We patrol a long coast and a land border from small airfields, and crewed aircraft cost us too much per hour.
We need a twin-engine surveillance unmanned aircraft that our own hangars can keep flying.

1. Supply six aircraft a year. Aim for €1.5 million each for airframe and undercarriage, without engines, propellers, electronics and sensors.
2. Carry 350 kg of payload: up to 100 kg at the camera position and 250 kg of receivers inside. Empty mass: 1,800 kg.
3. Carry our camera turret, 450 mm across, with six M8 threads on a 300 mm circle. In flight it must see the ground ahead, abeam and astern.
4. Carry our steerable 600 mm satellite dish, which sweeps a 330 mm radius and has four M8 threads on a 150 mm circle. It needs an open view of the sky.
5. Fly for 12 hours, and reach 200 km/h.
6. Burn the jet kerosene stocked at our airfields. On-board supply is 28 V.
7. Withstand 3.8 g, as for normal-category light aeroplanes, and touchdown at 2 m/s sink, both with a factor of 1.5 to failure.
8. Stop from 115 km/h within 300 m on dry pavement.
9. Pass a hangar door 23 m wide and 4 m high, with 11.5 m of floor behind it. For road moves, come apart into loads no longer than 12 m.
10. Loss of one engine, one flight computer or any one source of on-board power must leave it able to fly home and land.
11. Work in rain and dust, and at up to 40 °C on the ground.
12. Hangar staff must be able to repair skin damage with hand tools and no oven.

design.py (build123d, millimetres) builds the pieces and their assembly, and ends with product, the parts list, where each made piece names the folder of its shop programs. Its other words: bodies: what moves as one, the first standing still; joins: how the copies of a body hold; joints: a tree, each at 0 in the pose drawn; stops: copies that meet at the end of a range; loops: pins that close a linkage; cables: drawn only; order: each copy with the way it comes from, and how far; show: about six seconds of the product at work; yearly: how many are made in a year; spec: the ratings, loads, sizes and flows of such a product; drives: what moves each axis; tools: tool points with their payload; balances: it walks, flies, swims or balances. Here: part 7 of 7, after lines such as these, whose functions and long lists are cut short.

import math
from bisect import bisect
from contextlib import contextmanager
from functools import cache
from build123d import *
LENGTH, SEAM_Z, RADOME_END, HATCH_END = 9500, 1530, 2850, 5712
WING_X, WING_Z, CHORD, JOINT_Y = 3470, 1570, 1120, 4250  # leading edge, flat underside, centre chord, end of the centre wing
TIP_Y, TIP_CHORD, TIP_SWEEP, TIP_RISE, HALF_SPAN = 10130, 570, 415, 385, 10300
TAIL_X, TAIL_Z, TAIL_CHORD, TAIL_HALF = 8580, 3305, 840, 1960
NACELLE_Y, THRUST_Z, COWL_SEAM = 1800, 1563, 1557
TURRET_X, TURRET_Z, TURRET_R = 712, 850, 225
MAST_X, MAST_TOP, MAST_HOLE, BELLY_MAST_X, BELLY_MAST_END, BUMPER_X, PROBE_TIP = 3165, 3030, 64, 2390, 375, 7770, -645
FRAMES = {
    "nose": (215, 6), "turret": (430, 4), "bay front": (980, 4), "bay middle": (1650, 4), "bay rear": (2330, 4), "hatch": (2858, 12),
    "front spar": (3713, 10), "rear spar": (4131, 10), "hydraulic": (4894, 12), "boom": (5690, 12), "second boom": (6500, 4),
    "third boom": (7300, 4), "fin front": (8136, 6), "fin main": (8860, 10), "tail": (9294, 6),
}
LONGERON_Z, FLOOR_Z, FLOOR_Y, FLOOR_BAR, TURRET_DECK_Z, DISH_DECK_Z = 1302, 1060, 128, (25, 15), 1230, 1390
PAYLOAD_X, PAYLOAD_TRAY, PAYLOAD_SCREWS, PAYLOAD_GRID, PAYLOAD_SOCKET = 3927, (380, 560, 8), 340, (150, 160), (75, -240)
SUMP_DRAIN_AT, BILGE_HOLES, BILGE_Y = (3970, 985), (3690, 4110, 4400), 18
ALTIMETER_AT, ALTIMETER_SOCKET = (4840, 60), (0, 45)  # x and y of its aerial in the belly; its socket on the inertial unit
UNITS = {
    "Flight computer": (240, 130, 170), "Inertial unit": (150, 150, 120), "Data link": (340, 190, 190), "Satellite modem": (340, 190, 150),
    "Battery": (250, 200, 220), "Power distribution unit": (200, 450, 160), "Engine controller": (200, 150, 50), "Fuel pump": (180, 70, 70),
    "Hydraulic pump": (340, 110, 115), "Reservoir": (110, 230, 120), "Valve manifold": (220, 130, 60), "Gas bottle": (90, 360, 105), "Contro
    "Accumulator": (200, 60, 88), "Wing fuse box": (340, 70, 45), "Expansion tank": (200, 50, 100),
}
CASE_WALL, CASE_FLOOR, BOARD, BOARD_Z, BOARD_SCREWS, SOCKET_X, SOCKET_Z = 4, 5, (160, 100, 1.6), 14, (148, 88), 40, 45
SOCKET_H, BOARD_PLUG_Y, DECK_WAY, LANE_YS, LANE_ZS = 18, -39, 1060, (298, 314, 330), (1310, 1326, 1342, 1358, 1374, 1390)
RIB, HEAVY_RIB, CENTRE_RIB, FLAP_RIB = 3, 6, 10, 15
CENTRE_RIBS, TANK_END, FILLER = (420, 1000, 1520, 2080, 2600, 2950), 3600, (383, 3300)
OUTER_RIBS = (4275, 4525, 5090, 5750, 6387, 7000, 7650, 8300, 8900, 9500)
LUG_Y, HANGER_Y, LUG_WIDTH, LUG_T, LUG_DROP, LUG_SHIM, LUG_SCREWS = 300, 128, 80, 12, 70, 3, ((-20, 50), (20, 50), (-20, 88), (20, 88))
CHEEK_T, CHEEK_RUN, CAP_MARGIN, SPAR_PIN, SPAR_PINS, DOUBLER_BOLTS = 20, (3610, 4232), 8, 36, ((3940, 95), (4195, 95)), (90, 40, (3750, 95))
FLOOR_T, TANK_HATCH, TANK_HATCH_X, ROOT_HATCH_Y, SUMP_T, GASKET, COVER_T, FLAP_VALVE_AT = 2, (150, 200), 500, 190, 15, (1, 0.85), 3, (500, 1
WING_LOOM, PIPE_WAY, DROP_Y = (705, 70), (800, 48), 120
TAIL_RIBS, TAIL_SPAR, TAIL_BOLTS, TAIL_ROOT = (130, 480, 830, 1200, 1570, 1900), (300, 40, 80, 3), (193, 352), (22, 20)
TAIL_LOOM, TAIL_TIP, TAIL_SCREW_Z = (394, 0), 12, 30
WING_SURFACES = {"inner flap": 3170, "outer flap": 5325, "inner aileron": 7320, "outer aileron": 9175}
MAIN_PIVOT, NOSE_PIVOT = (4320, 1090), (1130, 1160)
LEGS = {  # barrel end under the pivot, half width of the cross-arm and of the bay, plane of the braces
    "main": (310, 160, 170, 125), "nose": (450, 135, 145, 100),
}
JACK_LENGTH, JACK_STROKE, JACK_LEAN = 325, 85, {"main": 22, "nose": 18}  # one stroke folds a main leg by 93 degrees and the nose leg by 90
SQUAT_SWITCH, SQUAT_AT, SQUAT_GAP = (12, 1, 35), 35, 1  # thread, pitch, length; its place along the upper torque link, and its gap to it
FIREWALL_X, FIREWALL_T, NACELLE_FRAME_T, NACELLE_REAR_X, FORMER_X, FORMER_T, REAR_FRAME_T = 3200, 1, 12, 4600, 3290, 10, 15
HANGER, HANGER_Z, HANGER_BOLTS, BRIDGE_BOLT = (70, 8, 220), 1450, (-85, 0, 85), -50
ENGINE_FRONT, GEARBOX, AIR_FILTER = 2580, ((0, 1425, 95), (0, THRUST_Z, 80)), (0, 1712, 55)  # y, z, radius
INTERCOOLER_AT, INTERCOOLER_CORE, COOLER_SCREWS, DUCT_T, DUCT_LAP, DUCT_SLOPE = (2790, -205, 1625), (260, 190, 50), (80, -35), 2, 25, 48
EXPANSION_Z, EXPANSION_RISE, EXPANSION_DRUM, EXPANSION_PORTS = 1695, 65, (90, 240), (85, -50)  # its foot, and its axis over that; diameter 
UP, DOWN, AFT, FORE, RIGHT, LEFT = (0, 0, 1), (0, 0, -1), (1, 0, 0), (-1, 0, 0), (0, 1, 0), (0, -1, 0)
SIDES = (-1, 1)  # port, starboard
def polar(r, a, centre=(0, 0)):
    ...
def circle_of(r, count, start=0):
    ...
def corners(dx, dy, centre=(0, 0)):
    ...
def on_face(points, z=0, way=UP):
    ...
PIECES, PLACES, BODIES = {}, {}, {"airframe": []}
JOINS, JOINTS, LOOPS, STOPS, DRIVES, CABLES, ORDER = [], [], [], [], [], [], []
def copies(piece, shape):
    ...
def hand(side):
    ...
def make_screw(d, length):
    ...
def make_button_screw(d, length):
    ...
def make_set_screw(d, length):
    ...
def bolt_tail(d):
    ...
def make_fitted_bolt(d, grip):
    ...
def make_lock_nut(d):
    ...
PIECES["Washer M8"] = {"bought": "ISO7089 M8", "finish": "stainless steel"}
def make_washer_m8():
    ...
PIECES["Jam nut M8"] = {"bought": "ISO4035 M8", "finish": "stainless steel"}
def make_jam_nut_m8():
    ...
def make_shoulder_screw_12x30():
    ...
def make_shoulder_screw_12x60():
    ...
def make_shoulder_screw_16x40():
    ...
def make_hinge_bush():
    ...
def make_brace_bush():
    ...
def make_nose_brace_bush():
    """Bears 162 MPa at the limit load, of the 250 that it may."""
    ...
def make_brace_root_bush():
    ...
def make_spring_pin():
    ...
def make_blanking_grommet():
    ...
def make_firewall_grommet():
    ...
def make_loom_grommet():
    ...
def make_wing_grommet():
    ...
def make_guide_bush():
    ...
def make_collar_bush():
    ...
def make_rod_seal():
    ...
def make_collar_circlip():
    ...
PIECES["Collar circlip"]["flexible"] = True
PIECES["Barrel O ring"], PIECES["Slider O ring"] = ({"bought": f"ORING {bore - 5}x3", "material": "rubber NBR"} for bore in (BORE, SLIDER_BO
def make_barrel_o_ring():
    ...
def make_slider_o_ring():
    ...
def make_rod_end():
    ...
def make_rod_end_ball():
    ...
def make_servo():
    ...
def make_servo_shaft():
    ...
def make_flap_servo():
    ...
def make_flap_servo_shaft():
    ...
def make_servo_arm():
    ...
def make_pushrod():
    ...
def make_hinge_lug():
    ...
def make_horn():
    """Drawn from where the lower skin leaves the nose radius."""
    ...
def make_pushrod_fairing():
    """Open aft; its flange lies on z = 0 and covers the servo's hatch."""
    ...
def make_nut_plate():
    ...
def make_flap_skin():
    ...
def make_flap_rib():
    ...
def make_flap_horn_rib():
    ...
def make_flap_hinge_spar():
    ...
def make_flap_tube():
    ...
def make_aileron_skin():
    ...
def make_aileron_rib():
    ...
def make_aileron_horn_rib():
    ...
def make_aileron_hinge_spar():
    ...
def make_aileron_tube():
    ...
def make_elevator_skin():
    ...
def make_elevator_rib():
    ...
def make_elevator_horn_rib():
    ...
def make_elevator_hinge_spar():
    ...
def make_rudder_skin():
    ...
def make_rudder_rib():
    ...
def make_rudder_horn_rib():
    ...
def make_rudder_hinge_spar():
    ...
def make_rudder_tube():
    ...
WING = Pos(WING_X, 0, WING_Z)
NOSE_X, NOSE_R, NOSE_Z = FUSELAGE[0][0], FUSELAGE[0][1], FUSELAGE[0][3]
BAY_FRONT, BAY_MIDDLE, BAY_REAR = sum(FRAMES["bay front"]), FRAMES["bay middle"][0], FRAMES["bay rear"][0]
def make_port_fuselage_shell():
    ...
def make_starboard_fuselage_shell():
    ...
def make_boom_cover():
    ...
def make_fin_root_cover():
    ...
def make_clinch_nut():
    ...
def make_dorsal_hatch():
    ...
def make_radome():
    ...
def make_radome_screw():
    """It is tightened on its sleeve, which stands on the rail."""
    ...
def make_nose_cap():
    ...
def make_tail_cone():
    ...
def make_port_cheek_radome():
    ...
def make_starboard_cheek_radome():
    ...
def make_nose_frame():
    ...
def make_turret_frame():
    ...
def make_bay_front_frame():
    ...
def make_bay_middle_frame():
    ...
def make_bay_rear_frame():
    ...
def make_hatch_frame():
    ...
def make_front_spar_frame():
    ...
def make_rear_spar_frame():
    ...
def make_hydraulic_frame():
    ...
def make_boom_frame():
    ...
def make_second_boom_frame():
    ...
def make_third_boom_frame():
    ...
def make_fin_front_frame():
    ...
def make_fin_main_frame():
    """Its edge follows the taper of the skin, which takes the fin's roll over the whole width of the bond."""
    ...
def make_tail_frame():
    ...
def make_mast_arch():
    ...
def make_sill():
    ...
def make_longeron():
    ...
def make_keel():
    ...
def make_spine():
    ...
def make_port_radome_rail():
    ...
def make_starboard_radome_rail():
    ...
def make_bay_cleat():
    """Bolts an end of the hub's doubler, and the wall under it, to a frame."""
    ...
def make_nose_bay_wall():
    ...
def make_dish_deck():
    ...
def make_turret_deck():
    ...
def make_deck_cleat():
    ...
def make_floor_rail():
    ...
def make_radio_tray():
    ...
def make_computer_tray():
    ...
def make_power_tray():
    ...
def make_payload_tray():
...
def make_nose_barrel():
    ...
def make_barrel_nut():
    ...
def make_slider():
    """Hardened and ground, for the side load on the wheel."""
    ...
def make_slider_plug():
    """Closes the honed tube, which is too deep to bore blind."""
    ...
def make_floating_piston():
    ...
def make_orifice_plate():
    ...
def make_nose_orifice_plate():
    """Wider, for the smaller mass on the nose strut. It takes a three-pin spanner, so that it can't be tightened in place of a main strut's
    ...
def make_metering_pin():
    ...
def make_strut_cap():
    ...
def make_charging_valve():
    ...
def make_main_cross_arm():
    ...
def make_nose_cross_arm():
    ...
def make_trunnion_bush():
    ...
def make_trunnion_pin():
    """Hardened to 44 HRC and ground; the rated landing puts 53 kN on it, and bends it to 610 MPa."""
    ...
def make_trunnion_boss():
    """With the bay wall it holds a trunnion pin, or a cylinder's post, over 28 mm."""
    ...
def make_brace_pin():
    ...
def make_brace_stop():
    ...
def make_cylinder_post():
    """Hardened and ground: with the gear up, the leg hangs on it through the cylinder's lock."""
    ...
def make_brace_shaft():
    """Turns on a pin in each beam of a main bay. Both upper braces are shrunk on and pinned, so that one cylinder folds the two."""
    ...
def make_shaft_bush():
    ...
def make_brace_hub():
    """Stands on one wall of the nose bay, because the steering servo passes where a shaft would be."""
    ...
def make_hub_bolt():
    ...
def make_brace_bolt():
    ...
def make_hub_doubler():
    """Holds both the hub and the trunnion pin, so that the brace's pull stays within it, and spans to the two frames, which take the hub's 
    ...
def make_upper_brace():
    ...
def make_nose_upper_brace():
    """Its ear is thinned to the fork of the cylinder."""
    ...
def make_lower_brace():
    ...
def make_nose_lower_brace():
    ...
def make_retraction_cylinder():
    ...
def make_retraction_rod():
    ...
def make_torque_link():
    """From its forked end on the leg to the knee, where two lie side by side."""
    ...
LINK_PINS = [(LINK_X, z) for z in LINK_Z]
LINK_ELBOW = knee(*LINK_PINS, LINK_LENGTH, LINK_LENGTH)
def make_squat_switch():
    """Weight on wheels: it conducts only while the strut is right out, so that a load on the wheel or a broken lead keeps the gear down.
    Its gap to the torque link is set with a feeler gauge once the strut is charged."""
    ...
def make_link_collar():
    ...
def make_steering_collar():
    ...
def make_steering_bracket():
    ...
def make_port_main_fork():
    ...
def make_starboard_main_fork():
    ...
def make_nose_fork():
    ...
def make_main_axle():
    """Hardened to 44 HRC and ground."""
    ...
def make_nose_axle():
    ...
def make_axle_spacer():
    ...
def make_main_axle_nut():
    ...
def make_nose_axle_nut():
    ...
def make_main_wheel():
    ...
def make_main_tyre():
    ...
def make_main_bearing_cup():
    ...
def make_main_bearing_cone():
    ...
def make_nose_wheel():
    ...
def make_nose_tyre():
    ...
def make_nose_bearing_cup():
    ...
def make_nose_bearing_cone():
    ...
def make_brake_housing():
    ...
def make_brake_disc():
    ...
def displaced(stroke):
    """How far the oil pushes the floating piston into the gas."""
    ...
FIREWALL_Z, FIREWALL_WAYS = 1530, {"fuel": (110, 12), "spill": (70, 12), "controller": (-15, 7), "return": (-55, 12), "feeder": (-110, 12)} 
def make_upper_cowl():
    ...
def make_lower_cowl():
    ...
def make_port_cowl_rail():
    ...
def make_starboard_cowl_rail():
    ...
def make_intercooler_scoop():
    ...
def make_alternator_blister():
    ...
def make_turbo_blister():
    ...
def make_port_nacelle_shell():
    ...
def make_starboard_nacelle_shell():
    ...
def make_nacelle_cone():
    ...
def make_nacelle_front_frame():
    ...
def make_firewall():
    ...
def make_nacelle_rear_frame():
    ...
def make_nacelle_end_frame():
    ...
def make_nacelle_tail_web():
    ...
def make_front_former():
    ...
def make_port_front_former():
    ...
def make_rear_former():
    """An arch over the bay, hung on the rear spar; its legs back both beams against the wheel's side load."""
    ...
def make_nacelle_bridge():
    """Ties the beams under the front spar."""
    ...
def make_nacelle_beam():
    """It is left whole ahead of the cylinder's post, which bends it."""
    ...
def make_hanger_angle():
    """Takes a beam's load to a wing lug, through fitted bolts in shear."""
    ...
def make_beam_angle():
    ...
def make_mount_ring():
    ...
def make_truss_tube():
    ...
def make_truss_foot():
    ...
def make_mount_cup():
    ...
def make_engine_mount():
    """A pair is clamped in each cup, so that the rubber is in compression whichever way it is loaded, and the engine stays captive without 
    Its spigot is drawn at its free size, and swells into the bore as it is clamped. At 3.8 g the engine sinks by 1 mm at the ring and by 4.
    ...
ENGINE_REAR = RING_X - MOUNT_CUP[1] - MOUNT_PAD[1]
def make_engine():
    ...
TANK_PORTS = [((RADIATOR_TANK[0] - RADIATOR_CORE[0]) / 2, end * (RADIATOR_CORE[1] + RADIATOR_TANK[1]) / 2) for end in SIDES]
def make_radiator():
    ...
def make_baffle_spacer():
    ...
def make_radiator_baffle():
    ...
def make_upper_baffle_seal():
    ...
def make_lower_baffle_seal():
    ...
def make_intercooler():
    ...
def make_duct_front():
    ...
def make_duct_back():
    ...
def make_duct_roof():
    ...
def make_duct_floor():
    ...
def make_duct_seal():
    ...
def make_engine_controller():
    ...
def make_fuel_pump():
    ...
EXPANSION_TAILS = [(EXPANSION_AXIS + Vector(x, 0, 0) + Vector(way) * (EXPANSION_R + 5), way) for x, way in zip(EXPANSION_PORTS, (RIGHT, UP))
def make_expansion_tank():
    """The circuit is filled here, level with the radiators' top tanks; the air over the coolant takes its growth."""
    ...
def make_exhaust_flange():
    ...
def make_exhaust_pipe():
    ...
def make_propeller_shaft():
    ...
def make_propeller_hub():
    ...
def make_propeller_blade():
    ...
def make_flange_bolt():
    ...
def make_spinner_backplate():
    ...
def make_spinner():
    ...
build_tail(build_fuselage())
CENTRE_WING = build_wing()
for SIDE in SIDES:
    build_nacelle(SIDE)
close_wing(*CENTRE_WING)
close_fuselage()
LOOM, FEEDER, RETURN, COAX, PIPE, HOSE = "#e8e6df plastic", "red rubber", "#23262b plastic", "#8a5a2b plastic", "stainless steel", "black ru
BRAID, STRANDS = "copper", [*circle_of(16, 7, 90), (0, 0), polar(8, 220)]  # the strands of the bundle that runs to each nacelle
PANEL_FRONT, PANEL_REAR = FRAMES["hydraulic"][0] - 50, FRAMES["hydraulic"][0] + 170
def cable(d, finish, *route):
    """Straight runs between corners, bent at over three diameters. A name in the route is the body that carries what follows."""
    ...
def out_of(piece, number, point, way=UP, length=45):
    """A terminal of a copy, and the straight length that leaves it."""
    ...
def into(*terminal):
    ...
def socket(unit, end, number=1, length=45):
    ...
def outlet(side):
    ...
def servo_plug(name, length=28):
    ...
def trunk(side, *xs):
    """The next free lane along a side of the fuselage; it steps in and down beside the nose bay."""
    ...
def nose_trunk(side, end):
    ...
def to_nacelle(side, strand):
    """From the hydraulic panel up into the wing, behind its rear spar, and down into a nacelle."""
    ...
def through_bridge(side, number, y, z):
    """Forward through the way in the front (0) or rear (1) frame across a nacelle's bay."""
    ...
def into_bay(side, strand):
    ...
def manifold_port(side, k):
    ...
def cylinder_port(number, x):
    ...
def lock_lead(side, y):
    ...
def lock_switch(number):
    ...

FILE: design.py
def wire_fuselage():
    for side, unit, number in ((-1, "Flight computer", 1), (-1, "Flight computer", 2), (1, "Flight computer", 3), (1, "Inertial unit", 1), (-1, "Data link", 1), (1, "Satellite modem", 1)):
        end = into(*socket(unit, 1, number))
        cable(8, LOOM, *outlet(side), *trunk(side, PANEL_REAR, end[0].X + 90), *end)
    cable(8, LOOM, *outlet(-1), *nose_trunk(-1, 900), *into("Turret base", 1, (0, 0, TURRET_TOP + 25)))
    leg = [(NOSE_PIVOT[0] + x, y, NOSE_PIVOT[1] + z) for x, y, z in ((0, -85, 0), (55, -85, -15), (75, -40, -200), (208, 0, -225))]
    cable(6, LOOM, *outlet(-1), *nose_trunk(-1, DECK_WAY + 60), (DECK_WAY, -200, DISH_DECK_Z + 30), (DECK_WAY, 0, DISH_DECK_Z + 30), (DECK_WAY, 0, DISH_DECK_Z - 40), (DECK_WAY, -85, NOSE_PIVOT[1] + 90),
          "nose leg", *leg, *into(*servo_plug("nose steering")))
    forward = lambda by: [(4300, 240, 1290 + by), (900, 240, 1290 + by), (520, 0, NOSE_Z + by), (NOSE_X + 30, 0, NOSE_Z + by)]
    cable(4, LOOM, *out_of(*socket("Flight computer", -1, 3)), *forward(5))
    cable(4, LOOM, *out_of(*socket("Flight computer", -1, 2, 70)), (4300, 260, 1310), (900, 260, 1310), *into("Flow vane", 1, (0, 0, -26), DOWN))
    for x, by in zip(AIR_PORTS, (-5, 0)):  # pitot and static tubes, from tee to tee; the last tees are capped
        tee = lambda number, way: out_of("Flight computer", number, (x, way * AIR_TEE[1], UNITS["Flight computer"][2] + AIR_TEE[0]), (0, way, 0), 75)
        cable(4, HOSE, *tee(3, 1), *forward(by))
        for number in (1, 2):
            cable(4, HOSE, tee(number, 1)[0], tee(number + 1, -1)[0])
    cable(8, LOOM, *outlet(-1), *trunk(-1, PANEL_REAR, PAYLOAD_X + 165), *into("Payload connector", 1, (0, 0, 8), UP, 120))
    cable(4, LOOM, *out_of("Valve manifold", 1, (55, -30, 95), UP, 45), *into("Hydraulic pump", 1, (40, 0, 115), UP, 25))
    cable(6, PIPE, *out_of("Accumulator", 1, (-105, 0, 50), FORE, 25), *out_of("Valve manifold", 1, (-130, 90, 50), AFT, 50), *into("Valve manifold", 1, (-80, 65, 35))[1:])
    cable(10, COAX, *out_of(*socket("Satellite modem", -1)), (RADOME_END - 100, 240, 1408), (BAY_REAR - 80, 240, 1408), *into("Dish pedestal", 1, (100, 0, DISH_FOOT + 14), AFT, 400))
    cable(7, COAX, *out_of(*socket("Data link", -1, 1, 90)), *into("Mast aerial", 1, (0, 0, -26), DOWN, 200))
    cable(5, COAX, *out_of(*socket("Data link", -1)), (MAST_X, -100, 1320), (RADOME_END - 100, 0, 1120), *into("Belly aerial", 1, (0, 0, -19), DOWN, 90))
    cable(5, COAX, *out_of("Inertial unit", 1, (*ALTIMETER_SOCKET, UNITS["Inertial unit"][2] + SOCKET_H), UP, 30), *into("Altimeter aerial", 1, (0, 0, -26), DOWN, 285))
    cable(7, LOOM, *outlet(1), (PANEL_REAR, SOCKET_X, 1405), *into("Controller connector", 2, (0, 0, 8), UP, 42))
    cable(7, LOOM, *out_of("Controller connector", 1, (0, 0, 8), UP, 42), (PANEL_REAR - 20, -SOCKET_X, 1405), *into("Valve manifold", 1, (-55, 30, 95), UP, 40))
    for number, side in enumerate(SIDES, 1):
        cable(4, LOOM, *out_of("Controller connector", number, (0, 0, -12), DOWN, 14), *into("Controller board", 1, (side * SOCKET_X, BOARD_PLUG_Y, BOARD[2]))[1:])
    cable(10, FEEDER, *outlet(1), (5140, 100, 1300), *into("Hydraulic pump", 1, (100, 0, 115), UP, 90))
    cable(8, PIPE, *out_of("Reservoir", 1, (0, -110, 65), LEFT, 145), *into("Hydraulic pump", 1, (-165, 0, 63))[1:])
    cable(6, PIPE, *out_of("Hydraulic pump", 1, (-50, 42, 63), RIGHT, 12), *into("Valve manifold", 1, (-50, -65, 30), LEFT, 12))
    cable(6, PIPE, *out_of("Valve manifold", 1, (-100, 65, 25), RIGHT, 35), *into("Reservoir", 1, (53, -10, 65), AFT, 35))
    cable(4, LOOM, *outlet(1), (PANEL_REAR, 228, 1500), *into("Gas bottle", 1, (0, 165, 70), UP, 80))
    cable(4, LOOM, *lock_lead(1, 20), *nose_trunk(1, 2040), (2040, 60, 1300), "nose cylinder", *lock_switch(1))
    cable(6, PIPE, *out_of("Gas bottle", 1, (0, 200, 78), UP, 50), *into("Valve manifold", 1, (0, 0, 40), UP, 88))
    for k, x in enumerate((80, 230)):
        cable(6, PIPE, *manifold_port(1, 3 + k), *nose_trunk(1, 2000 + 20 * k), (2000 + 20 * k, 100 - 20 * k, 1300), "nose cylinder", *cylinder_port(1, x))


def wire_wing(side):
    """Two feeds reach the fuse box behind the joint's hatch; there each servo has a lead and a plug of its own."""
    number, wing = 1 + (side > 0), lambda x, y, z: (WING_X + x, side * y, WING_Z + z)
    plug = lambda k, length: out_of("Wing fuse box", number, (*FUSE_BOX_SOCKETS[k], UNITS["Wing fuse box"][2] + SOCKET_H), UP, length)
    for k, by in enumerate((-10, 0, 10)):
        start, z = plug(k, 40 + 12 * k), WING_LOOM[1] + by
        inboard = [*start, wing(start[1].X - WING_X, FUSE_BOX_WAY, z), wing(WING_LOOM[0], FUSE_BOX_WAY, z)]
        if k < 2:
            drop = [wing(LOOM_DROPS[0][0] + by + 5, DROP_Y, v) for v in (-150, z)]
            cable(8, LOOM, *outlet(side), *trunk(side, PANEL_REAR, 4400), *drop, wing(WING_LOOM[0], CENTRE_RIBS[0], z), *inboard[::-1])
        else:
            cable(6, LOOM, *inboard, wing(WING_LOOM[0], TANK_END - 50, z), *into(*servo_plug(f"{hand(side)} inner flap")))
    terminals = [servo_plug(f"{hand(side)} {name}") for name in list(WING_SURFACES)[1:]] + [("Tip aerial", number, (0, 0, -22), DOWN)]
    for k, (terminal, (u, v)) in enumerate(zip(terminals, circle_of(5, 4))):
        end = into(*terminal)
        holes = [wing(outer_loom(y)[0] + u, y, outer_loom(y)[1] + v) for y in (JOINT_Y - 60, *OUTER_RIBS, TIP_Y - HEAVY_RIB / 2) if y < abs(end[0].Y)]
        cable(6, LOOM, *plug(6 - k, 150 + 12 * k), *holes, *end)
    for piece, z in (("Fuel gauge", -40), ("Fuel valve", -60)):
        end = into(piece, number * (1 + (piece == "Fuel valve")), (0, 0, z), DOWN, 170 + z)
        cable(4, LOOM, *out_of(*socket("Flight computer", -1, 1, 140 + z)), (4200, end[0].Y, end[0].Z), *end)


def wire_nacelle(side):
    number, name = 1 + (side > 0), hand(side) + " main"
    here = lambda *points: [(x, side * NACELLE_Y + y, z) for x, y, z in points]
    wall = lambda line: here(*[(x, FIREWALL_WAYS[line][0], FIREWALL_Z) for x in (FIREWALL_X + 90, FIREWALL_X - 55)])
    on_engine = lambda line: into("Engine", number, (ENGINE_REAR - 15, FIREWALL_WAYS[line][0], FIREWALL_Z), AFT)
    cable(12, FEEDER, *outlet(side), *into_bay(side, 0), *through_bridge(side, 0, -40, 0), *wall("feeder"), *here((3060, -125, 1370), (2990, -130, 1358), (2950, -170, 1350), (ENGINE_FRONT + 165, -170, 1350)))
    cable(12, RETURN, *outlet(side), *into_bay(side, 5), *through_bridge(side, 0, -22, 0), *wall("return"), *on_engine("return"))
    for k in SIDES:
        for port, (y, z) in zip(TANK_PORTS[::-k], ((115, 1240), (95, 1680))):
            cable(25, HOSE, *out_of("Radiator", 2 * number - (k < 0), (*port, 0), DOWN, 70), *here((ENGINE_FRONT + 125, k * y, z)))
        cable(40, HOSE, *here(*[(INTERCOOLER_AT[0] + k * 60, y, 1635) for y in (INTERCOOLER_AT[1], -178)]))
    feed, vent = (out_of("Expansion tank", number, *tail) for tail in EXPANSION_TAILS)
    cable(12, HOSE, *feed, (ENGINE_REAR - 15, feed[1].Y, feed[1].Z))  # to the coolant pump's return gallery
    cable(8, HOSE, *vent, *into("Engine", number, (ENGINE_REAR - 50, EXPANSION_PORTS[1], 1730), AFT))  # from the top of the head
    cable(4, LOOM, *lock_lead(side, -20), *into_bay(side, 6), *here((3875, -side * LEGS["main"][3], 1390)), name + " cylinder", *lock_switch(1 + number))
    cable(7, LOOM, *outlet(side), *into_bay(side, 1), *through_bridge(side, 0, -5, 0), *wall("controller"), *into(*socket("Engine controller", -1, number)))
    cable(10, LOOM, *out_of(*socket("Engine controller", 1, number)), *into("Engine", number, (ENGINE_REAR - 15, SOCKET_X, 1490), AFT))
    cable(5, LOOM, *out_of(*socket("Engine controller", 1, number, 25)), *into("Fuel pump", number, (SOCKET_X, -22, 40), LEFT, 60))
    cable(5, LOOM, *outlet(side), *into_bay(side, 7), *into("Fuel valve", 2 * number - 1, (0, 0, -60), DOWN, 30))
    cable(12, HOSE, *out_of("Fuel outlet", 2 * number - 1, (0, 0, -40), DOWN, 75), *through_bridge(side, 0, 40, -25), *wall("spill"), *on_engine("spill"))
    cable(12, HOSE, *out_of("Fuel valve", 2 * number - 1, VALVE_PORT, FORE), *through_bridge(side, 0, 42, 25), *wall("fuel"), *here((3135, 145, 1440), (3140, 125, 1320), (3165, 70, 1260), (3165, 70, 1190), (3159, 155, 1150)), *into("Fuel pump", number, (100, 0, 40), AFT, 55))
    cable(12, HOSE, *out_of("Fuel pump", number, (-100, 0, 40), FORE, 60), *here((3159, -160, 1152), (3150, -50, 1180), (3110, -50, 1300)), *into("Engine", number, (ENGINE_REAR - 15, -50, 1310), AFT))
    for k, x in enumerate((80, 230)):
        cable(6, PIPE, *manifold_port(side, k), *into_bay(side, 2 + k), *here((3720 + x, -side * LEGS["main"][3], 1420 - x / 5)), name + " cylinder", *cylinder_port(1 + number, x))
    leg = lambda *points: here(*[(MAIN_PIVOT[0] + x, side * y, MAIN_PIVOT[1] + z) for x, y, z in points])
    down_leg = lambda way: [*leg((-10, way * 95, 120)), name + " leg", *leg((0, way * 95, 0), (-45, way * 95, -20), (-45, way * 90, -140))]
    # The brake hose runs beside the torque links and crosses the axes of their three pins, so that the strut's stroke doesn't change its length
    upper, elbow, lower = leg(*[(x, 55, z - LEGS["main"][0]) for x, z in (LINK_PINS[0], LINK_ELBOW, LINK_PINS[1])])
    cable(6, HOSE, *manifold_port(side, 2), *to_nacelle(side, 4), *down_leg(1), upper, name + " upper link", elbow,
          name + " slider", lower, *leg((52, 120, -650)), *into("Brake housing", number, (*polar(82, 90 + side * 50), 92), (*polar(1, 90 + side * 50), 0), 30))
    switch = into("Squat switch", number, (0, 0, SQUAT_SWITCH[2]), UP, 15)
    cable(4, LOOM, *lock_lead(side, 0), *to_nacelle(side, 8), *down_leg(-1), switch[0] - Vector(0, side * 70, 0), *switch)


def bond_and_drain(side):
    """Copper braids, on bared metal, bond both skins and the tank's covers to the spar, and the spar to the supply's return."""
    number, wing = 1 + (side > 0), lambda x, y, z: (WING_X + x, side * y, WING_Z + z)
    for socket_number, (y, z) in zip((number, number + 2), corners(*DOUBLER_BOLTS)[2:]):
        cable(4, BRAID, *out_of("Earth socket", socket_number, (0, 0, -24), DOWN, 40), *(wing(CAP_X + CHEEK_T + bolt_tail(10) + x, y, z) for x in (30, 0)))
    for cover, lug in ((TANK_HATCHES[2 * number - 2], NACELLE_Y - HANGER_Y), (TANK_HATCHES[2 * number - 1], LUG_Y)):
        bolt = Vector(wing(LUG_XS[1] - LUG_SHIM - FRAMES["rear spar"][1] - HANGER[1] * (lug != LUG_Y) - bolt_tail(16), lug, -LUG_DROP))
        screw = min(((WING * cover * seat).position for seat in on_face(TANK_SCREWS, COVER_Z - 2)), key=lambda point: (point - bolt).length)
        cable(4, BRAID, screw, (screw.X, screw.Y, bolt.Z), bolt)
    cable(6, BRAID, *outlet(side), *(wing(LUG_XS[1] + LUG_T + x, LUG_Y, -LUG_DROP) for x in (900, 9.6)))
    sump, valve = out_of("Fuel outlet", 2 * number, (0, 0, -40), DOWN, 50), into("Belly drain", number, (0, 0, -34), DOWN, 35)
    cable(8, HOSE, *sump, *((SUMP_DRAIN_AT[0], side * 375, z) for z in (1425, 1130)), *valve)


def wire_tail():
    def up_fin(x, y, top):
        return [(FRAMES["boom"][0] - 60, 3 * y + x, 1420), (FRAMES["fin front"][0], 3 * y + x, 1330), (FIN_LOOM + x, y, 1330), (FIN_LOOM + x, y, top)]

    way, plug = MAIN_SPAR_WAYS[5], into(*servo_plug("rudder"))
    over = lambda x, y, z: [(TAIL_X + TAIL_LOOM[0] + x, y, way), (TAIL_X + TAIL_LOOM[0] + x, y, TAIL_Z + z)]
    cable(6, LOOM, *outlet(-1), *up_fin(12, 0, MAIN_SPAR_WAYS[1]), *plug)
    for side in SIDES:
        cable(6, LOOM, *outlet(side), *up_fin(0, side * 8, way), *over(side * 4, -side * 5, 0), *into(*servo_plug(f"{hand(side)} elevator", 54 - side * 4)))
    cable(3, COAX, *out_of(*socket("Inertial unit", -1, 1, 90)), *trunk(1, PANEL_FRONT, PANEL_REAR), (5200, 250, 1450), *up_fin(-12, 0, way), *over(-8, -5, TAIL_SPAR[2] / 2 + 3), *into("Tail aerial", 1, (20, 0, 3))[1:])

def wire_supply():
    for number, side in enumerate(SIDES, 1):
        cable(12, FEEDER, *outlet(side), *into(*socket("Battery", -1, number)))
        cable(12, RETURN, *outlet(side), *into(*socket("Battery", 1, number, 70)))
    cable(12, HOSE, *out_of("Fuel valve", 2, VALVE_PORT, FORE), *[(WING_X + TANK_HATCH_X - k * 114, 0, WING_Z + COVER_Z + VALVE_PORT[2]) for k in SIDES], *into("Fuel valve", 4, VALVE_PORT, FORE))  # crossfeed
    cable(6, LOOM, *outlet(-1), *into("Master switch", 1, (0, 0, -26), DOWN))
    cable(8, LOOM, *outlet(1), *into("Ground socket", 1, (0, 0, -26), DOWN, 60))


wire_fuselage()
for SIDE in SIDES:
    wire_wing(SIDE)
    wire_nacelle(SIDE)
wire_tail()
wire_supply()
for SIDE in SIDES:
    bond_and_drain(SIDE)

if __name__ == "__main__":
    assembly = Compound(children=[
        *copies("Keel", make_keel()),  # Keel
        *copies("Bay rear frame", make_bay_rear_frame()),  # Bay rear frame
        *copies("Hatch frame", make_hatch_frame()),  # Hatch frame
        *copies("Front spar frame", make_front_spar_frame()),  # Front spar frame
        *copies("Rear spar frame", make_rear_spar_frame()),  # Rear spar frame
        *copies("Hydraulic frame", make_hydraulic_frame()),  # Hydraulic frame
        *copies("Boom frame", make_boom_frame()),  # Boom frame
        *copies("Second boom frame", make_second_boom_frame()),  # Second boom frame
        *copies("Third boom frame", make_third_boom_frame()),  # Third boom frame
        *copies("Fin front frame", make_fin_front_frame()),  # Fin front frame
        *copies("Fin main frame", make_fin_main_frame()),  # Fin main frame
        *copies("Tail frame", make_tail_frame()),  # Tail frame
        *copies("Floor rail", make_floor_rail()),  # Floor rail
        *copies("Nose bay wall", make_nose_bay_wall()),  # Nose bay wall
        *copies("Bay middle frame", make_bay_middle_frame()),  # Bay middle frame
        *copies("Bay front frame", make_bay_front_frame()),  # Bay front frame
        *copies("Sill", make_sill()),  # Sill
        *copies("Longeron", make_longeron()),  # Longeron
        *copies("Spine", make_spine()),  # Spine
        *copies("Turret frame", make_turret_frame()),  # Turret frame
        *copies("Nose frame", make_nose_frame()),  # Nose frame
        *copies("Deck cleat", make_deck_cleat()),  # Deck cleat
        *copies("Turret deck", make_turret_deck()),  # Turret deck
        *copies("Dish deck", make_dish_deck()),  # Dish deck
        *copies("Dish pedestal", make_dish_pedestal()),  # Dish pedestal
        *copies("Dish yoke", make_dish_yoke()),  # Dish yoke
        *copies("Dish", make_dish()),  # Dish
        *copies("Screw M8x16", make_screw(8, 16)),  # Screw M8x16
        *copies("Nose barrel", make_nose_barrel()),  # Nose barrel
        *copies("Nose cross arm", make_nose_cross_arm()),  # Nose cross arm
        *copies("Spring pin", make_spring_pin()),  # Spring pin
        *copies("Barrel nut", make_barrel_nut()),  # Barrel nut
        *copies("Trunnion bush", make_trunnion_bush()),  # Trunnion bush
        *copies("Steering bracket", make_steering_bracket()),  # Steering bracket
        *copies("Steering collar", make_steering_collar()),  # Steering collar
        *copies("Collar bush", make_collar_bush()),  # Collar bush
        *copies("Servo", make_servo()),  # Servo
        *copies("Servo shaft", make_servo_shaft()),  # Servo shaft
        *copies("Button screw M6x20", make_button_screw(6, 20)),  # Button screw M6x20
        *copies("Servo arm", make_servo_arm()),  # Servo arm
        *copies("Lock nut M12", make_lock_nut(12)),  # Lock nut M12
        *copies("Washer M8", make_washer_m8()),  # Washer M8
        *copies("Pushrod", make_pushrod()),  # Pushrod
        *copies("Jam nut M8", make_jam_nut_m8()),  # Jam nut M8
        *copies("Rod end", make_rod_end()),  # Rod end
        *copies("Rod end ball", make_rod_end_ball()),  # Rod end ball
        *copies("Fitted bolt 8x44", make_fitted_bolt(8, 44)),  # Fitted bolt 8x44
        *copies("Lock nut M8", make_lock_nut(8)),  # Lock nut M8
        *copies("Fitted bolt 8x24", make_fitted_bolt(8, 24)),  # Fitted bolt 8x24
        *copies("Collar circlip", make_collar_circlip()),  # Collar circlip
        *copies("Rod seal", make_rod_seal()),  # Rod seal
        *copies("Guide bush", make_guide_bush()),  # Guide bush
        *copies("Slider", make_slider()),  # Slider
        *copies("Barrel O ring", make_barrel_o_ring()),  # Barrel O ring
        *copies("Slider plug", make_slider_plug()),  # Slider plug
        *copies("Slider O ring", make_slider_o_ring()),  # Slider O ring
        *copies("Floating piston", make_floating_piston()),  # Floating piston
        *copies("Orifice plate", make_orifice_plate()),  # Orifice plate
        *copies("Nose orifice plate", make_nose_orifice_plate()),  # Nose orifice plate
        *copies("Strut cap", make_strut_cap()),  # Strut cap
        *copies("Metering pin", make_metering_pin()),  # Metering pin
        *copies("Charging valve", make_charging_valve()),  # Charging valve
        *copies("Screw M6x25", make_screw(6, 25)),  # Screw M6x25
        *copies("Nose fork", make_nose_fork()),  # Nose fork
        *copies("Screw M10x80", make_screw(10, 80)),  # Screw M10x80
        *copies("Torque link", make_torque_link()),  # Torque link
        *copies("Lock nut M10", make_lock_nut(10)),  # Lock nut M10
        *copies("Shoulder screw 12x60", make_shoulder_screw_12x60()),  # Shoulder screw 12x60
        *copies("Shoulder screw 12x30", make_shoulder_screw_12x30()),  # Shoulder screw 12x30
        *copies("Nose wheel", make_nose_wheel()),  # Nose wheel
        *copies("Nose tyre", make_nose_tyre()),  # Nose tyre
        *copies("Nose bearing cup", make_nose_bearing_cup()),  # Nose bearing cup
        *copies("Nose bearing cone", make_nose_bearing_cone()),  # Nose bearing cone
        *copies("Axle spacer", make_axle_spacer()),  # Axle spacer
        *copies("Nose axle", make_nose_axle()),  # Nose axle
        *copies("Nose axle nut", make_nose_axle_nut()),  # Nose axle nut
        *copies("Nose lower brace", make_nose_lower_brace()),  # Nose lower brace
        *copies("Nose brace bush", make_nose_brace_bush()),  # Nose brace bush
        *copies("Brace bolt", make_brace_bolt()),  # Brace bolt
        *copies("Nose upper brace", make_nose_upper_brace()),  # Nose upper brace
        *copies("Brace root bush", make_brace_root_bush()),  # Brace root bush
        *copies("Brace bush", make_brace_bush()),  # Brace bush
        *copies("Retraction cylinder", make_retraction_cylinder()),  # Retraction cylinder
        *copies("Retraction rod", make_retraction_rod()),  # Retraction rod
        *copies("Shoulder screw 16x40", make_shoulder_screw_16x40()),  # Shoulder screw 16x40
        *copies("Brace hub", make_brace_hub()),  # Brace hub
        *copies("Hub doubler", make_hub_doubler()),  # Hub doubler
        *copies("Bay cleat", make_bay_cleat()),  # Bay cleat
        *copies("Fitted bolt 8x33", make_fitted_bolt(8, 33)),  # Fitted bolt 8x33
        *copies("Fitted bolt 8x9", make_fitted_bolt(8, 9)),  # Fitted bolt 8x9
        *copies("Hub bolt", make_hub_bolt()),  # Hub bolt
        *copies("Screw M10x45", make_screw(10, 45)),  # Screw M10x45
        *copies("Trunnion boss", make_trunnion_boss()),  # Trunnion boss
        *copies("Trunnion pin", make_trunnion_pin()),  # Trunnion pin
        *copies("Screw M6x35", make_screw(6, 35)),  # Screw M6x35
        *copies("Brace stop", make_brace_stop()),  # Brace stop
        *copies("Screw M6x16", make_screw(6, 16)),  # Screw M6x16
        *copies("Cylinder post", make_cylinder_post()),  # Cylinder post
        *copies("Fin front spar", make_fin_front_spar()),  # Fin front spar
        *copies("Fitted bolt 10x12", make_fitted_bolt(10, 12)),  # Fitted bolt 10x12
        *copies("Fin main spar", make_fin_main_spar()),  # Fin main spar
        *copies("Fitted bolt 10x25", make_fitted_bolt(10, 25)),  # Fitted bolt 10x25
        *copies("Port fuselage shell", make_port_fuselage_shell()),  # Port fuselage shell
        *copies("Clinch nut", make_clinch_nut()),  # Clinch nut
        *copies("Starboard fuselage shell", make_starboard_fuselage_shell()),  # Starboard fuselage shell
        *copies("Tail cone", make_tail_cone()),  # Tail cone
        *copies("Nose cap", make_nose_cap()),  # Nose cap
        *copies("Air data probe", make_air_data_probe()),  # Air data probe
        *copies("Lock nut M16", make_lock_nut(16)),  # Lock nut M16
        *copies("Master switch", make_master_switch()),  # Master switch
        *copies("Ground socket", make_ground_socket()),  # Ground socket
        *copies("Flow vane", make_flow_vane()),  # Flow vane
        *copies("Belly drain", make_belly_drain()),  # Belly drain
        *copies("Belly aerial", make_belly_aerial()),  # Belly aerial
        *copies("Altimeter aerial", make_altimeter_aerial()),  # Altimeter aerial
        *copies("Tail bumper", make_tail_bumper()),  # Tail bumper
        *copies("Port radome rail", make_port_radome_rail()),  # Port radome rail
        *copies("Port cheek radome", make_port_cheek_radome()),  # Port cheek radome
        *copies("Starboard radome rail", make_starboard_radome_rail()),  # Starboard radome rail
        *copies("Starboard cheek radome", make_starboard_cheek_radome()),  # Starboard cheek radome
        *copies("Hydraulic panel", make_hydraulic_panel()),  # Hydraulic panel
        *copies("Hydraulic pump", make_hydraulic_pump()),  # Hydraulic pump
        *copies("Reservoir", make_reservoir()),  # Reservoir
        *copies("Valve manifold", make_valve_manifold()),  # Valve manifold
        *copies("Gas bottle", make_gas_bottle()),  # Gas bottle
        *copies("Controller case", make_controller_case()),  # Controller case
        *copies("Controller board", make_controller_board()),  # Controller board
        *copies("Screw M3x8", make_screw(3, 8)),  # Screw M3x8
        *copies("Controller connector", make_controller_connector()),  # Controller connector
        *copies("Connector nut", make_connector_nut()),  # Connector nut
        *copies("Controller lid", make_controller_lid()),  # Controller lid
        *copies("Screw M5x16", make_screw(5, 16)),  # Screw M5x16
        *copies("Accumulator", make_accumulator()),  # Accumulator
        *copies("Radio tray", make_radio_tray()),  # Radio tray
        *copies("Data link", make_data_link()),  # Data link
        *copies("Satellite modem", make_satellite_modem()),  # Satellite modem
        *copies("Computer tray", make_computer_tray()),  # Computer tray
        *copies("Flight computer", make_flight_computer()),  # Flight computer
        *copies("Inertial unit", make_inertial_unit()),  # Inertial unit
        *copies("Power tray", make_power_tray()),  # Power tray
        *copies("Battery", make_battery()),  # Battery
        *copies("Power distribution unit", make_power_distribution_unit()),  # Power distribution unit
        *copies("Payload tray", make_payload_tray()),  # Payload tray
        *copies("Payload connector", make_payload_connector()),  # Payload connector
        *copies("Screw M6x20", make_screw(6, 20)),  # Screw M6x20
        *copies("Turret base", make_turret_base()),  # Turret base
        *copies("Turret yoke", make_turret_yoke()),  # Turret yoke
        *copies("Turret ball", make_turret_ball()),  # Turret ball
        *copies("Turret window", make_turret_window()),  # Turret window
        *copies("Screw M8x20", make_screw(8, 20)),  # Screw M8x20
        *copies("Fin root rib", make_fin_root_rib()),  # Fin root rib
        *copies("Fin lower rib", make_fin_lower_rib()),  # Fin lower rib
        *copies("Fin upper spar", make_fin_upper_spar()),  # Fin upper spar
        *copies("Fin upper rib", make_fin_upper_rib()),  # Fin upper rib
        *copies("Fin head", make_fin_head()),  # Fin head
        *copies("Fitted bolt 12x195", make_fitted_bolt(12, 195)),  # Fitted bolt 12x195
        *copies("Fin top rib", make_fin_top_rib()),  # Fin top rib
        *copies("Fin nose strip", make_fin_nose_strip()),  # Fin nose strip
        *copies("Tailplane spar", make_tailplane_spar()),  # Tailplane spar
        *copies("Tailplane root rib", make_tailplane_root_rib()),  # Tailplane root rib
        *copies("Tailplane rib", make_tailplane_rib()),  # Tailplane rib
        *copies("Tail seam strap", make_tail_seam_strap()),  # Tail seam strap
        *copies("Elevator hinge spar", make_elevator_hinge_spar()),  # Elevator hinge spar
        *copies("Button screw M6x16", make_button_screw(6, 16)),  # Button screw M6x16
        *copies("Port tail lower skin", make_port_tail_lower_skin()),  # Port tail lower skin
        *copies("Elevator skin", make_elevator_skin()),  # Elevator skin
        *copies("Elevator horn rib", make_elevator_horn_rib()),  # Elevator horn rib
        *copies("Elevator rib", make_elevator_rib()),  # Elevator rib
        *copies("Hinge lug", make_hinge_lug()),  # Hinge lug
        *copies("Hinge bush", make_hinge_bush()),  # Hinge bush
        *copies("Aileron tube", make_aileron_tube()),  # Aileron tube
        *copies("Set screw M5x12", make_set_screw(5, 12)),  # Set screw M5x12
        *copies("Horn", make_horn()),  # Horn
        *copies("Screw M5x35", make_screw(5, 35)),  # Screw M5x35
        *copies("Nut plate", make_nut_plate()),  # Nut plate
        *copies("Pushrod fairing", make_pushrod_fairing()),  # Pushrod fairing
        *copies("Button screw M5x10", make_button_screw(5, 10)),  # Button screw M5x10
        *copies("Blanking grommet", make_blanking_grommet()),  # Blanking grommet
        *copies("Port tail upper skin", make_port_tail_upper_skin()),  # Port tail upper skin
        *copies("Starboard tail lower skin", make_starboard_tail_lower_skin()),  # Starboard tail lower skin
        *copies("Starboard tail upper skin", make_starboard_tail_upper_skin()),  # Starboard tail upper skin
        *copies("Tailplane leading edge", make_tailplane_leading_edge()),  # Tailplane leading edge
        *copies("Tailplane tip", make_tailplane_tip()),  # Tailplane tip
        *copies("Tail aerial", make_tail_aerial()),  # Tail aerial
        *copies("Lock nut M6", make_lock_nut(6)),  # Lock nut M6
        *copies("Screw M10x140", make_screw(10, 140)),  # Screw M10x140
        *copies("Lower hinge rib", make_lower_hinge_rib()),  # Lower hinge rib
        *copies("Middle hinge rib", make_middle_hinge_rib()),  # Middle hinge rib
        *copies("Upper hinge rib", make_upper_hinge_rib()),  # Upper hinge rib
        *copies("Screw M6x30", make_screw(6, 30)),  # Screw M6x30
        *copies("Rudder hinge spar", make_rudder_hinge_spar()),  # Rudder hinge spar
        *copies("Rudder skin", make_rudder_skin()),  # Rudder skin
        *copies("Rudder horn rib", make_rudder_horn_rib()),  # Rudder horn rib
        *copies("Rudder rib", make_rudder_rib()),  # Rudder rib
        *copies("Rudder tube", make_rudder_tube()),  # Rudder tube
        *copies("Port fin skin", make_port_fin_skin()),  # Port fin skin
        *copies("Starboard fin skin", make_starboard_fin_skin()),  # Starboard fin skin
        *copies("Centre lower skin", make_centre_lower_skin()),  # Centre lower skin
        *copies("Wing grommet", make_wing_grommet()),  # Wing grommet
        *copies("Joint hatch frame", make_joint_hatch_frame()),  # Joint hatch frame
        *copies("Earth socket", make_earth_socket()),  # Earth socket
        *copies("Tank floor", make_tank_floor()),  # Tank floor
        *copies("Lower spar cap", make_lower_spar_cap()),  # Lower spar cap
        *copies("Joint cheek", make_joint_cheek()),  # Joint cheek
        *copies("Joint doubler", make_joint_doubler()),  # Joint doubler
        *copies("Upper spar cap", make_upper_spar_cap()),  # Upper spar cap
        *copies("Cap bolt", make_cap_bolt()),  # Cap bolt
        *copies("Front spar web", make_front_spar_web()),  # Front spar web
        *copies("Fitted bolt 10x24", make_fitted_bolt(10, 24)),  # Fitted bolt 10x24
        *copies("Anchor nut", make_anchor_nut()),  # Anchor nut
        *copies("Tank rib", make_tank_rib()),  # Tank rib
        *copies("Collector rib", make_collector_rib()),  # Collector rib
        *copies("Flap valve", make_flap_valve()),  # Flap valve
        *copies("Tank divider", make_tank_divider()),  # Tank divider
        *copies("Tank end rib", make_tank_end_rib()),  # Tank end rib
        *copies("Joint rib", make_joint_rib()),  # Joint rib
        *copies("Rear spar web", make_rear_spar_web()),  # Rear spar web
        *copies("Rear spar cap", make_rear_spar_cap()),  # Rear spar cap
        *copies("Rear spar cap end", make_rear_spar_cap_end()),  # Rear spar cap end
        *copies("Rear upper cap", make_rear_upper_cap()),  # Rear upper cap
        *copies("Rear upper cap end", make_rear_upper_cap_end()),  # Rear upper cap end
        *copies("Splice plate", make_splice_plate()),  # Splice plate
        *copies("Fitted bolt 8x21", make_fitted_bolt(8, 21)),  # Fitted bolt 8x21
        *copies("Drag cheek", make_drag_cheek()),  # Drag cheek
        *copies("Drag packer", make_drag_packer()),  # Drag packer
        *copies("Fitted bolt 8x28", make_fitted_bolt(8, 28)),  # Fitted bolt 8x28
        *copies("Drag anchor nut", make_drag_anchor_nut()),  # Drag anchor nut
        *copies("Wing fuse box", make_wing_fuse_box()),  # Wing fuse box
        *copies("Wing lug", make_wing_lug()),  # Wing lug
        *copies("Fitted bolt 12x16", make_fitted_bolt(12, 16)),  # Fitted bolt 12x16
        *copies("Box stringer", make_box_stringer()),  # Box stringer
        *copies("Box stringer end", make_box_stringer_end()),  # Box stringer end
        *copies("Fitted bolt 8x16", make_fitted_bolt(8, 16)),  # Fitted bolt 8x16
        *copies("Trailing rib", make_trailing_rib()),  # Trailing rib
        *copies("Flap bay rib", make_flap_bay_rib()),  # Flap bay rib
        *copies("Centre seam strap", make_centre_seam_strap()),  # Centre seam strap
        *copies("Centre nose rib", make_centre_nose_rib()),  # Centre nose rib
        *copies("Flap hinge spar", make_flap_hinge_spar()),  # Flap hinge spar
        *copies("Flap servo", make_flap_servo()),  # Flap servo
        *copies("Flap servo shaft", make_flap_servo_shaft()),  # Flap servo shaft
        *copies("Port lower skin", make_port_lower_skin()),  # Port lower skin
        *copies("Outer seam strap", make_outer_seam_strap()),  # Outer seam strap
        *copies("Lower stringer", make_lower_stringer()),  # Lower stringer
        *copies("Port outer lower cap", make_port_outer_lower_cap()),  # Port outer lower cap
        *copies("Spar tongue", make_spar_tongue()),  # Spar tongue
        *copies("Port outer upper cap", make_port_outer_upper_cap()),  # Port outer upper cap
        *copies("Tongue bolt", make_tongue_bolt()),  # Tongue bolt
        *copies("Outer rib 1", make_outer_rib_1()),  # Outer rib 1
        *copies("Outer rib 2", make_outer_rib_2()),  # Outer rib 2
        *copies("Screw M8x25", make_screw(8, 25)),  # Screw M8x25
        *copies("Outer spar web", make_outer_spar_web()),  # Outer spar web
        *copies("Drag tongue", make_drag_tongue()),  # Drag tongue
        *copies("Screw M8x30", make_screw(8, 30)),  # Screw M8x30
        *copies("Lower drag angle", make_lower_drag_angle()),  # Lower drag angle
        *copies("Upper drag angle", make_upper_drag_angle()),  # Upper drag angle
        *copies("Outer rib 3", make_outer_rib_3()),  # Outer rib 3
        *copies("Outer rib 4", make_outer_rib_4()),  # Outer rib 4
        *copies("Outer rib 5", make_outer_rib_5()),  # Outer rib 5
        *copies("Outer rib 6", make_outer_rib_6()),  # Outer rib 6
        *copies("Outer rib 7", make_outer_rib_7()),  # Outer rib 7
        *copies("Outer rib 8", make_outer_rib_8()),  # Outer rib 8
        *copies("Outer rib 9", make_outer_rib_9()),  # Outer rib 9
        *copies("Outer rib 10", make_outer_rib_10()),  # Outer rib 10
        *copies("Outer nose rib 1", make_outer_nose_rib_1()),  # Outer nose rib 1
        *copies("Outer nose rib 2", make_outer_nose_rib_2()),  # Outer nose rib 2
        *copies("Outer nose rib 3", make_outer_nose_rib_3()),  # Outer nose rib 3
        *copies("Outer nose rib 4", make_outer_nose_rib_4()),  # Outer nose rib 4
        *copies("Outer nose rib 5", make_outer_nose_rib_5()),  # Outer nose rib 5
        *copies("Outer nose rib 6", make_outer_nose_rib_6()),  # Outer nose rib 6
        *copies("Outer nose rib 7", make_outer_nose_rib_7()),  # Outer nose rib 7
        *copies("Outer nose rib 8", make_outer_nose_rib_8()),  # Outer nose rib 8
        *copies("Outer nose rib 9", make_outer_nose_rib_9()),  # Outer nose rib 9
        *copies("Outer nose rib 10", make_outer_nose_rib_10()),  # Outer nose rib 10
        *copies("Tip rib", make_tip_rib()),  # Tip rib
        *copies("Aileron hinge spar", make_aileron_hinge_spar()),  # Aileron hinge spar
        *copies("Flap skin", make_flap_skin()),  # Flap skin
        *copies("Flap horn rib", make_flap_horn_rib()),  # Flap horn rib
        *copies("Flap rib", make_flap_rib()),  # Flap rib
        *copies("Flap tube", make_flap_tube()),  # Flap tube
        *copies("Aileron skin", make_aileron_skin()),  # Aileron skin
        *copies("Aileron horn rib", make_aileron_horn_rib()),  # Aileron horn rib
        *copies("Aileron rib", make_aileron_rib()),  # Aileron rib
        *copies("Outer stringer", make_outer_stringer()),  # Outer stringer
        *copies("Port cap bedding", make_port_cap_bedding()),  # Port cap bedding
        *copies("Port upper skin", make_port_upper_skin()),  # Port upper skin
        *copies("Port leading edge", make_port_leading_edge()),  # Port leading edge
        *copies("Port tip nose", make_port_tip_nose()),  # Port tip nose
        *copies("Tip aerial", make_tip_aerial()),  # Tip aerial
        *copies("Port tip tail", make_port_tip_tail()),  # Port tip tail
        *copies("Fitted bolt 36x108", make_fitted_bolt(36, 108)),  # Fitted bolt 36x108
        *copies("Fitted bolt 12x28", make_fitted_bolt(12, 28)),  # Fitted bolt 12x28
        *copies("Starboard lower skin", make_starboard_lower_skin()),  # Starboard lower skin
        *copies("Outer lower cap", make_outer_lower_cap()),  # Outer lower cap
        *copies("Outer upper cap", make_outer_upper_cap()),  # Outer upper cap
        *copies("Starboard cap bedding", make_starboard_cap_bedding()),  # Starboard cap bedding
        *copies("Starboard upper skin", make_starboard_upper_skin()),  # Starboard upper skin
        *copies("Starboard leading edge", make_starboard_leading_edge()),  # Starboard leading edge
        *copies("Starboard tip nose", make_starboard_tip_nose()),  # Starboard tip nose
        *copies("Starboard tip tail", make_starboard_tip_tail()),  # Starboard tip tail
        *copies("Joint hatch cover", make_joint_hatch_cover()),  # Joint hatch cover
        *copies("Tank hatch frame", make_tank_hatch_frame()),  # Tank hatch frame
        *copies("Tank cover", make_tank_cover()),  # Tank cover
        *copies("Tank gasket", make_tank_gasket()),  # Tank gasket
        *copies("Fuel valve", make_fuel_valve()),  # Fuel valve
        *copies("Fuel outlet", make_fuel_outlet()),  # Fuel outlet
        *copies("Fuel drain", make_fuel_drain()),  # Fuel drain
        *copies("Button screw M5x12", make_button_screw(5, 12)),  # Button screw M5x12
        *copies("Fuel gauge", make_fuel_gauge()),  # Fuel gauge
        *copies("Centre leading edge", make_centre_leading_edge()),  # Centre leading edge
        *copies("Root band", make_root_band()),  # Root band
        *copies("Lug shim", make_lug_shim()),  # Lug shim
        *copies("Fitted bolt 16x25", make_fitted_bolt(16, 25)),  # Fitted bolt 16x25
        *copies("Nacelle rear frame", make_nacelle_rear_frame()),  # Nacelle rear frame
        *copies("Nacelle beam", make_nacelle_beam()),  # Nacelle beam
        *copies("Rear former", make_rear_former()),  # Rear former
        *copies("Beam angle", make_beam_angle()),  # Beam angle
        *copies("Screw M12x20", make_screw(12, 20)),  # Screw M12x20
        *copies("Port front former", make_port_front_former()),  # Port front former
        *copies("Hanger angle", make_hanger_angle()),  # Hanger angle
        *copies("Front former", make_front_former()),  # Front former
        *copies("Nacelle bridge", make_nacelle_bridge()),  # Nacelle bridge
        *copies("Fitted bolt 16x18", make_fitted_bolt(16, 18)),  # Fitted bolt 16x18
        *copies("Fitted bolt 16x33", make_fitted_bolt(16, 33)),  # Fitted bolt 16x33
        *copies("Nacelle front frame", make_nacelle_front_frame()),  # Nacelle front frame
        *copies("Firewall", make_firewall()),  # Firewall
        *copies("Firewall grommet", make_firewall_grommet()),  # Firewall grommet
        *copies("Loom grommet", make_loom_grommet()),  # Loom grommet
        *copies("Engine controller", make_engine_controller()),  # Engine controller
        *copies("Fuel pump", make_fuel_pump()),  # Fuel pump
        *copies("Expansion tank", make_expansion_tank()),  # Expansion tank
        *copies("Main barrel", make_main_barrel()),  # Main barrel
        *copies("Main cross arm", make_main_cross_arm()),  # Main cross arm
        *copies("Link collar", make_link_collar()),  # Link collar
        *copies("Squat switch", make_squat_switch()),  # Squat switch
        *copies("Port main fork", make_port_main_fork()),  # Port main fork
        *copies("Main axle", make_main_axle()),  # Main axle
        *copies("Brake housing", make_brake_housing()),  # Brake housing
        *copies("Brake disc", make_brake_disc()),  # Brake disc
        *copies("Screw M8x60", make_screw(8, 60)),  # Screw M8x60
        *copies("Main wheel", make_main_wheel()),  # Main wheel
        *copies("Main tyre", make_main_tyre()),  # Main tyre
        *copies("Main bearing cup", make_main_bearing_cup()),  # Main bearing cup
        *copies("Main bearing cone", make_main_bearing_cone()),  # Main bearing cone
        *copies("Main axle nut", make_main_axle_nut()),  # Main axle nut
        *copies("Lower brace", make_lower_brace()),  # Lower brace
        *copies("Brace shaft", make_brace_shaft()),  # Brace shaft
        *copies("Shaft bush", make_shaft_bush()),  # Shaft bush
        *copies("Upper brace", make_upper_brace()),  # Upper brace
        *copies("Brace pin", make_brace_pin()),  # Brace pin
        *copies("Mount ring", make_mount_ring()),  # Mount ring
        *copies("Mount cup", make_mount_cup()),  # Mount cup
        *copies("Truss tube", make_truss_tube()),  # Truss tube
        *copies("Truss foot", make_truss_foot()),  # Truss foot
        *copies("Screw M12x50", make_screw(12, 50)),  # Screw M12x50
        *copies("Engine mount", make_engine_mount()),  # Engine mount
        *copies("Engine", make_engine()),  # Engine
        *copies("Propeller shaft", make_propeller_shaft()),  # Propeller shaft
        *copies("Baffle spacer", make_baffle_spacer()),  # Baffle spacer
        *copies("Radiator baffle", make_radiator_baffle()),  # Radiator baffle
        *copies("Radiator", make_radiator()),  # Radiator
        *copies("Screw M8x35", make_screw(8, 35)),  # Screw M8x35
        *copies("Intercooler", make_intercooler()),  # Intercooler
        *copies("Duct front", make_duct_front()),  # Duct front
        *copies("Duct roof", make_duct_roof()),  # Duct roof
        *copies("Duct floor", make_duct_floor()),  # Duct floor
        *copies("Duct back", make_duct_back()),  # Duct back
        *copies("Exhaust pipe", make_exhaust_pipe()),  # Exhaust pipe
        *copies("Exhaust flange", make_exhaust_flange()),  # Exhaust flange
        *copies("Screw M12x100", make_screw(12, 100)),  # Screw M12x100
        *copies("Spinner backplate", make_spinner_backplate()),  # Spinner backplate
        *copies("Propeller hub", make_propeller_hub()),  # Propeller hub
        *copies("Propeller blade", make_propeller_blade()),  # Propeller blade
        *copies("Flange bolt", make_flange_bolt()),  # Flange bolt
        *copies("Spinner", make_spinner()),  # Spinner
        *copies("Lower cowl", make_lower_cowl()),  # Lower cowl
        *copies("Lower baffle seal", make_lower_baffle_seal()),  # Lower baffle seal
        *copies("Port cowl rail", make_port_cowl_rail()),  # Port cowl rail
        *copies("Starboard cowl rail", make_starboard_cowl_rail()),  # Starboard cowl rail
        *copies("Alternator blister", make_alternator_blister()),  # Alternator blister
        *copies("Turbo blister", make_turbo_blister()),  # Turbo blister
        *copies("Upper cowl", make_upper_cowl()),  # Upper cowl
        *copies("Intercooler scoop", make_intercooler_scoop()),  # Intercooler scoop
        *copies("Upper baffle seal", make_upper_baffle_seal()),  # Upper baffle seal
        *copies("Duct seal", make_duct_seal()),  # Duct seal
        *copies("Nacelle tail web", make_nacelle_tail_web()),  # Nacelle tail web
        *copies("Nacelle end frame", make_nacelle_end_frame()),  # Nacelle end frame
        *copies("Port nacelle shell", make_port_nacelle_shell()),  # Port nacelle shell
        *copies("Starboard nacelle shell", make_starboard_nacelle_shell()),  # Starboard nacelle shell
        *copies("Nacelle cone", make_nacelle_cone()),  # Nacelle cone
        *copies("Starboard main fork", make_starboard_main_fork()),  # Starboard main fork
        *copies("Cap bedding", make_cap_bedding()),  # Cap bedding

        *copies("Centre upper skin", make_centre_upper_skin()),  # Centre upper skin
        *copies("Fuel filler", make_fuel_filler()),  # Fuel filler
        *copies("Mast arch", make_mast_arch()),  # Mast arch
        *copies("Dorsal hatch", make_dorsal_hatch()),  # Dorsal hatch
        *copies("Boom cover", make_boom_cover()),  # Boom cover
        *copies("Fin root cover", make_fin_root_cover()),  # Fin root cover
        *copies("Mast aerial", make_mast_aerial()),  # Mast aerial
        *copies("Radome", make_radome()),  # Radome
        *copies("Radome screw", make_radome_screw()),  # Radome screw
    ])


def both(name, value, opposed=False):
    return {f"{hand(side)} {name}": value * (side if opposed else 1) for side in SIDES}


def squat(stroke):
    return {"nose strut.slide": stroke, "nose floating piston": displaced(stroke)} | both("main strut", stroke) | both("main floating piston", displaced(stroke))


def pitch(angle):
    return {name: value for k in (1, 2, 3) for name, value in both(f"blade {k}", angle).items()}


def flying(seconds, turns, *moves):
    return {"move": both("propeller", 360 * turns) | {name: value for move in moves for name, value in move.items()}, "seconds": seconds}


def in_tree_order(joints):
    reached, ordered = {"airframe"}, []
    while len(ordered) < len(joints):
        ordered += [j for j in joints if j["on"] in reached and j["moves"] not in reached]
        reached |= {j["moves"] for j in ordered}
    return ordered


product = {
    "name": "TAPAS BH-201 twin-engine surveillance unmanned aircraft",
    "yearly": 6,

    "pieces": PIECES,
    "bodies": BODIES,
    "joins": JOINS,
    "joints": in_tree_order(JOINTS),
    "loops": LOOPS,
    "stops": STOPS,
    "drives": DRIVES,
    # One 28 V rail: two 90 A alternators and two 28 Ah batteries, each on a red feeder and a black return of 35 mm2 to the distribution unit,
    # whose contactors the master switch opens; the ground socket charges with 16 A. Each white loom carries a fused 28 V pair and the two control buses:
    #   three flight computers 2 A, inertial unit 1 A, data link 10 A, modem 14 A, camera turret 12 A: a loom each
    #   each wing: two 20 A looms, either of which feeds its fuse box; from there a fused lead each to two flaps (3 A with their brakes), two ailerons (6 A) and the tip light
    #   rudder, two elevators and nose steering, 6 A: a loom each; drivers and encoders are inside the servos
    #   each engine controller 8 A: a loom; it drives injectors, governor and the 4 A fuel pump; the starter shares the feeder
    #   each engine's fuel shut-off valve 1 A: a loom of its own, all behind the firewall; the flight computers shut it on command, or when that engine's controller falls silent
    #   gear controller 5 A: a loom; either of its two channels switches the two gear valves and the pump's relay, pulses the two brake valves (1 A each), and reads the pressure switch,
    #   six lock switches and two squat switches, whose leads join at the manifold; weight on either main wheel blocks the gear-up valve
    #   hydraulic pump 25 A: a two-core feeder; release valve of the emergency bottle 1 A: a loom
    #   payload socket 20 A: a loom; dish 4 A from the modem; probe heater 3 A, flow vane, fuel gauges and 1 A crossfeed valves from the computers; brown coaxial cables go to the aerials
    "cables": CABLES,
    "order": ORDER,
    "balances": True,
    # The 350 kg of payload is shared between the turret deck and the payload tray
    "tools": [{"on": "Turret deck-1", "at": [TURRET_X, 0, TURRET_DECK_Z], "payload_kg": 100}, {"on": "Payload tray-1", "at": [PAYLOAD_X, 0, FLOOR_Z + FLOOR_BAR[1] + PAYLOAD_TRAY[2]], "payload_kg": 250}],
    "spec": {"grams": 1800000, "size": [LENGTH - PROBE_TIP, 2 * HALF_SPAN, None], "volts": 28,
             "loads": [{"on": f"Main tyre-{k}", "newtons": 30900, "way": [0.24, 0, 0.97], "at": [MAIN_PIVOT[0], side * NACELLE_Y, 0]} for k, side in enumerate(SIDES, 1)]},
    "show": [
        flying(1, 1, {"nose steering": 25, "rudder": 20}, squat(60), both("inner flap", 20), both("outer flap", 20)),
        flying(1, 2, {"nose steering": 0, "rudder": 0}, squat(0), both("elevator", -20)),
        flying(2, 4, {"nose retraction": JACK_STROKE}, both("main retraction", JACK_STROKE), both("inner flap", -10), both("outer flap", -10), both("elevator", 0), pitch(15)),
        flying(1.5, 6, {"turret pan": 90, "turret tilt": -70, "dish azimuth": 120, "dish elevation": 50, "rudder": -15}, both("inner aileron", 20, True), both("outer aileron", 20, True)),
        flying(2, 8, {"nose retraction": 0, "turret pan": 0, "turret tilt": 0, "rudder": 0}, both("main retraction", 0), both("inner aileron", 0), both("outer aileron", 0), both("inner flap", 0), both("outer flap", 0), pitch(0)),
    ],
}
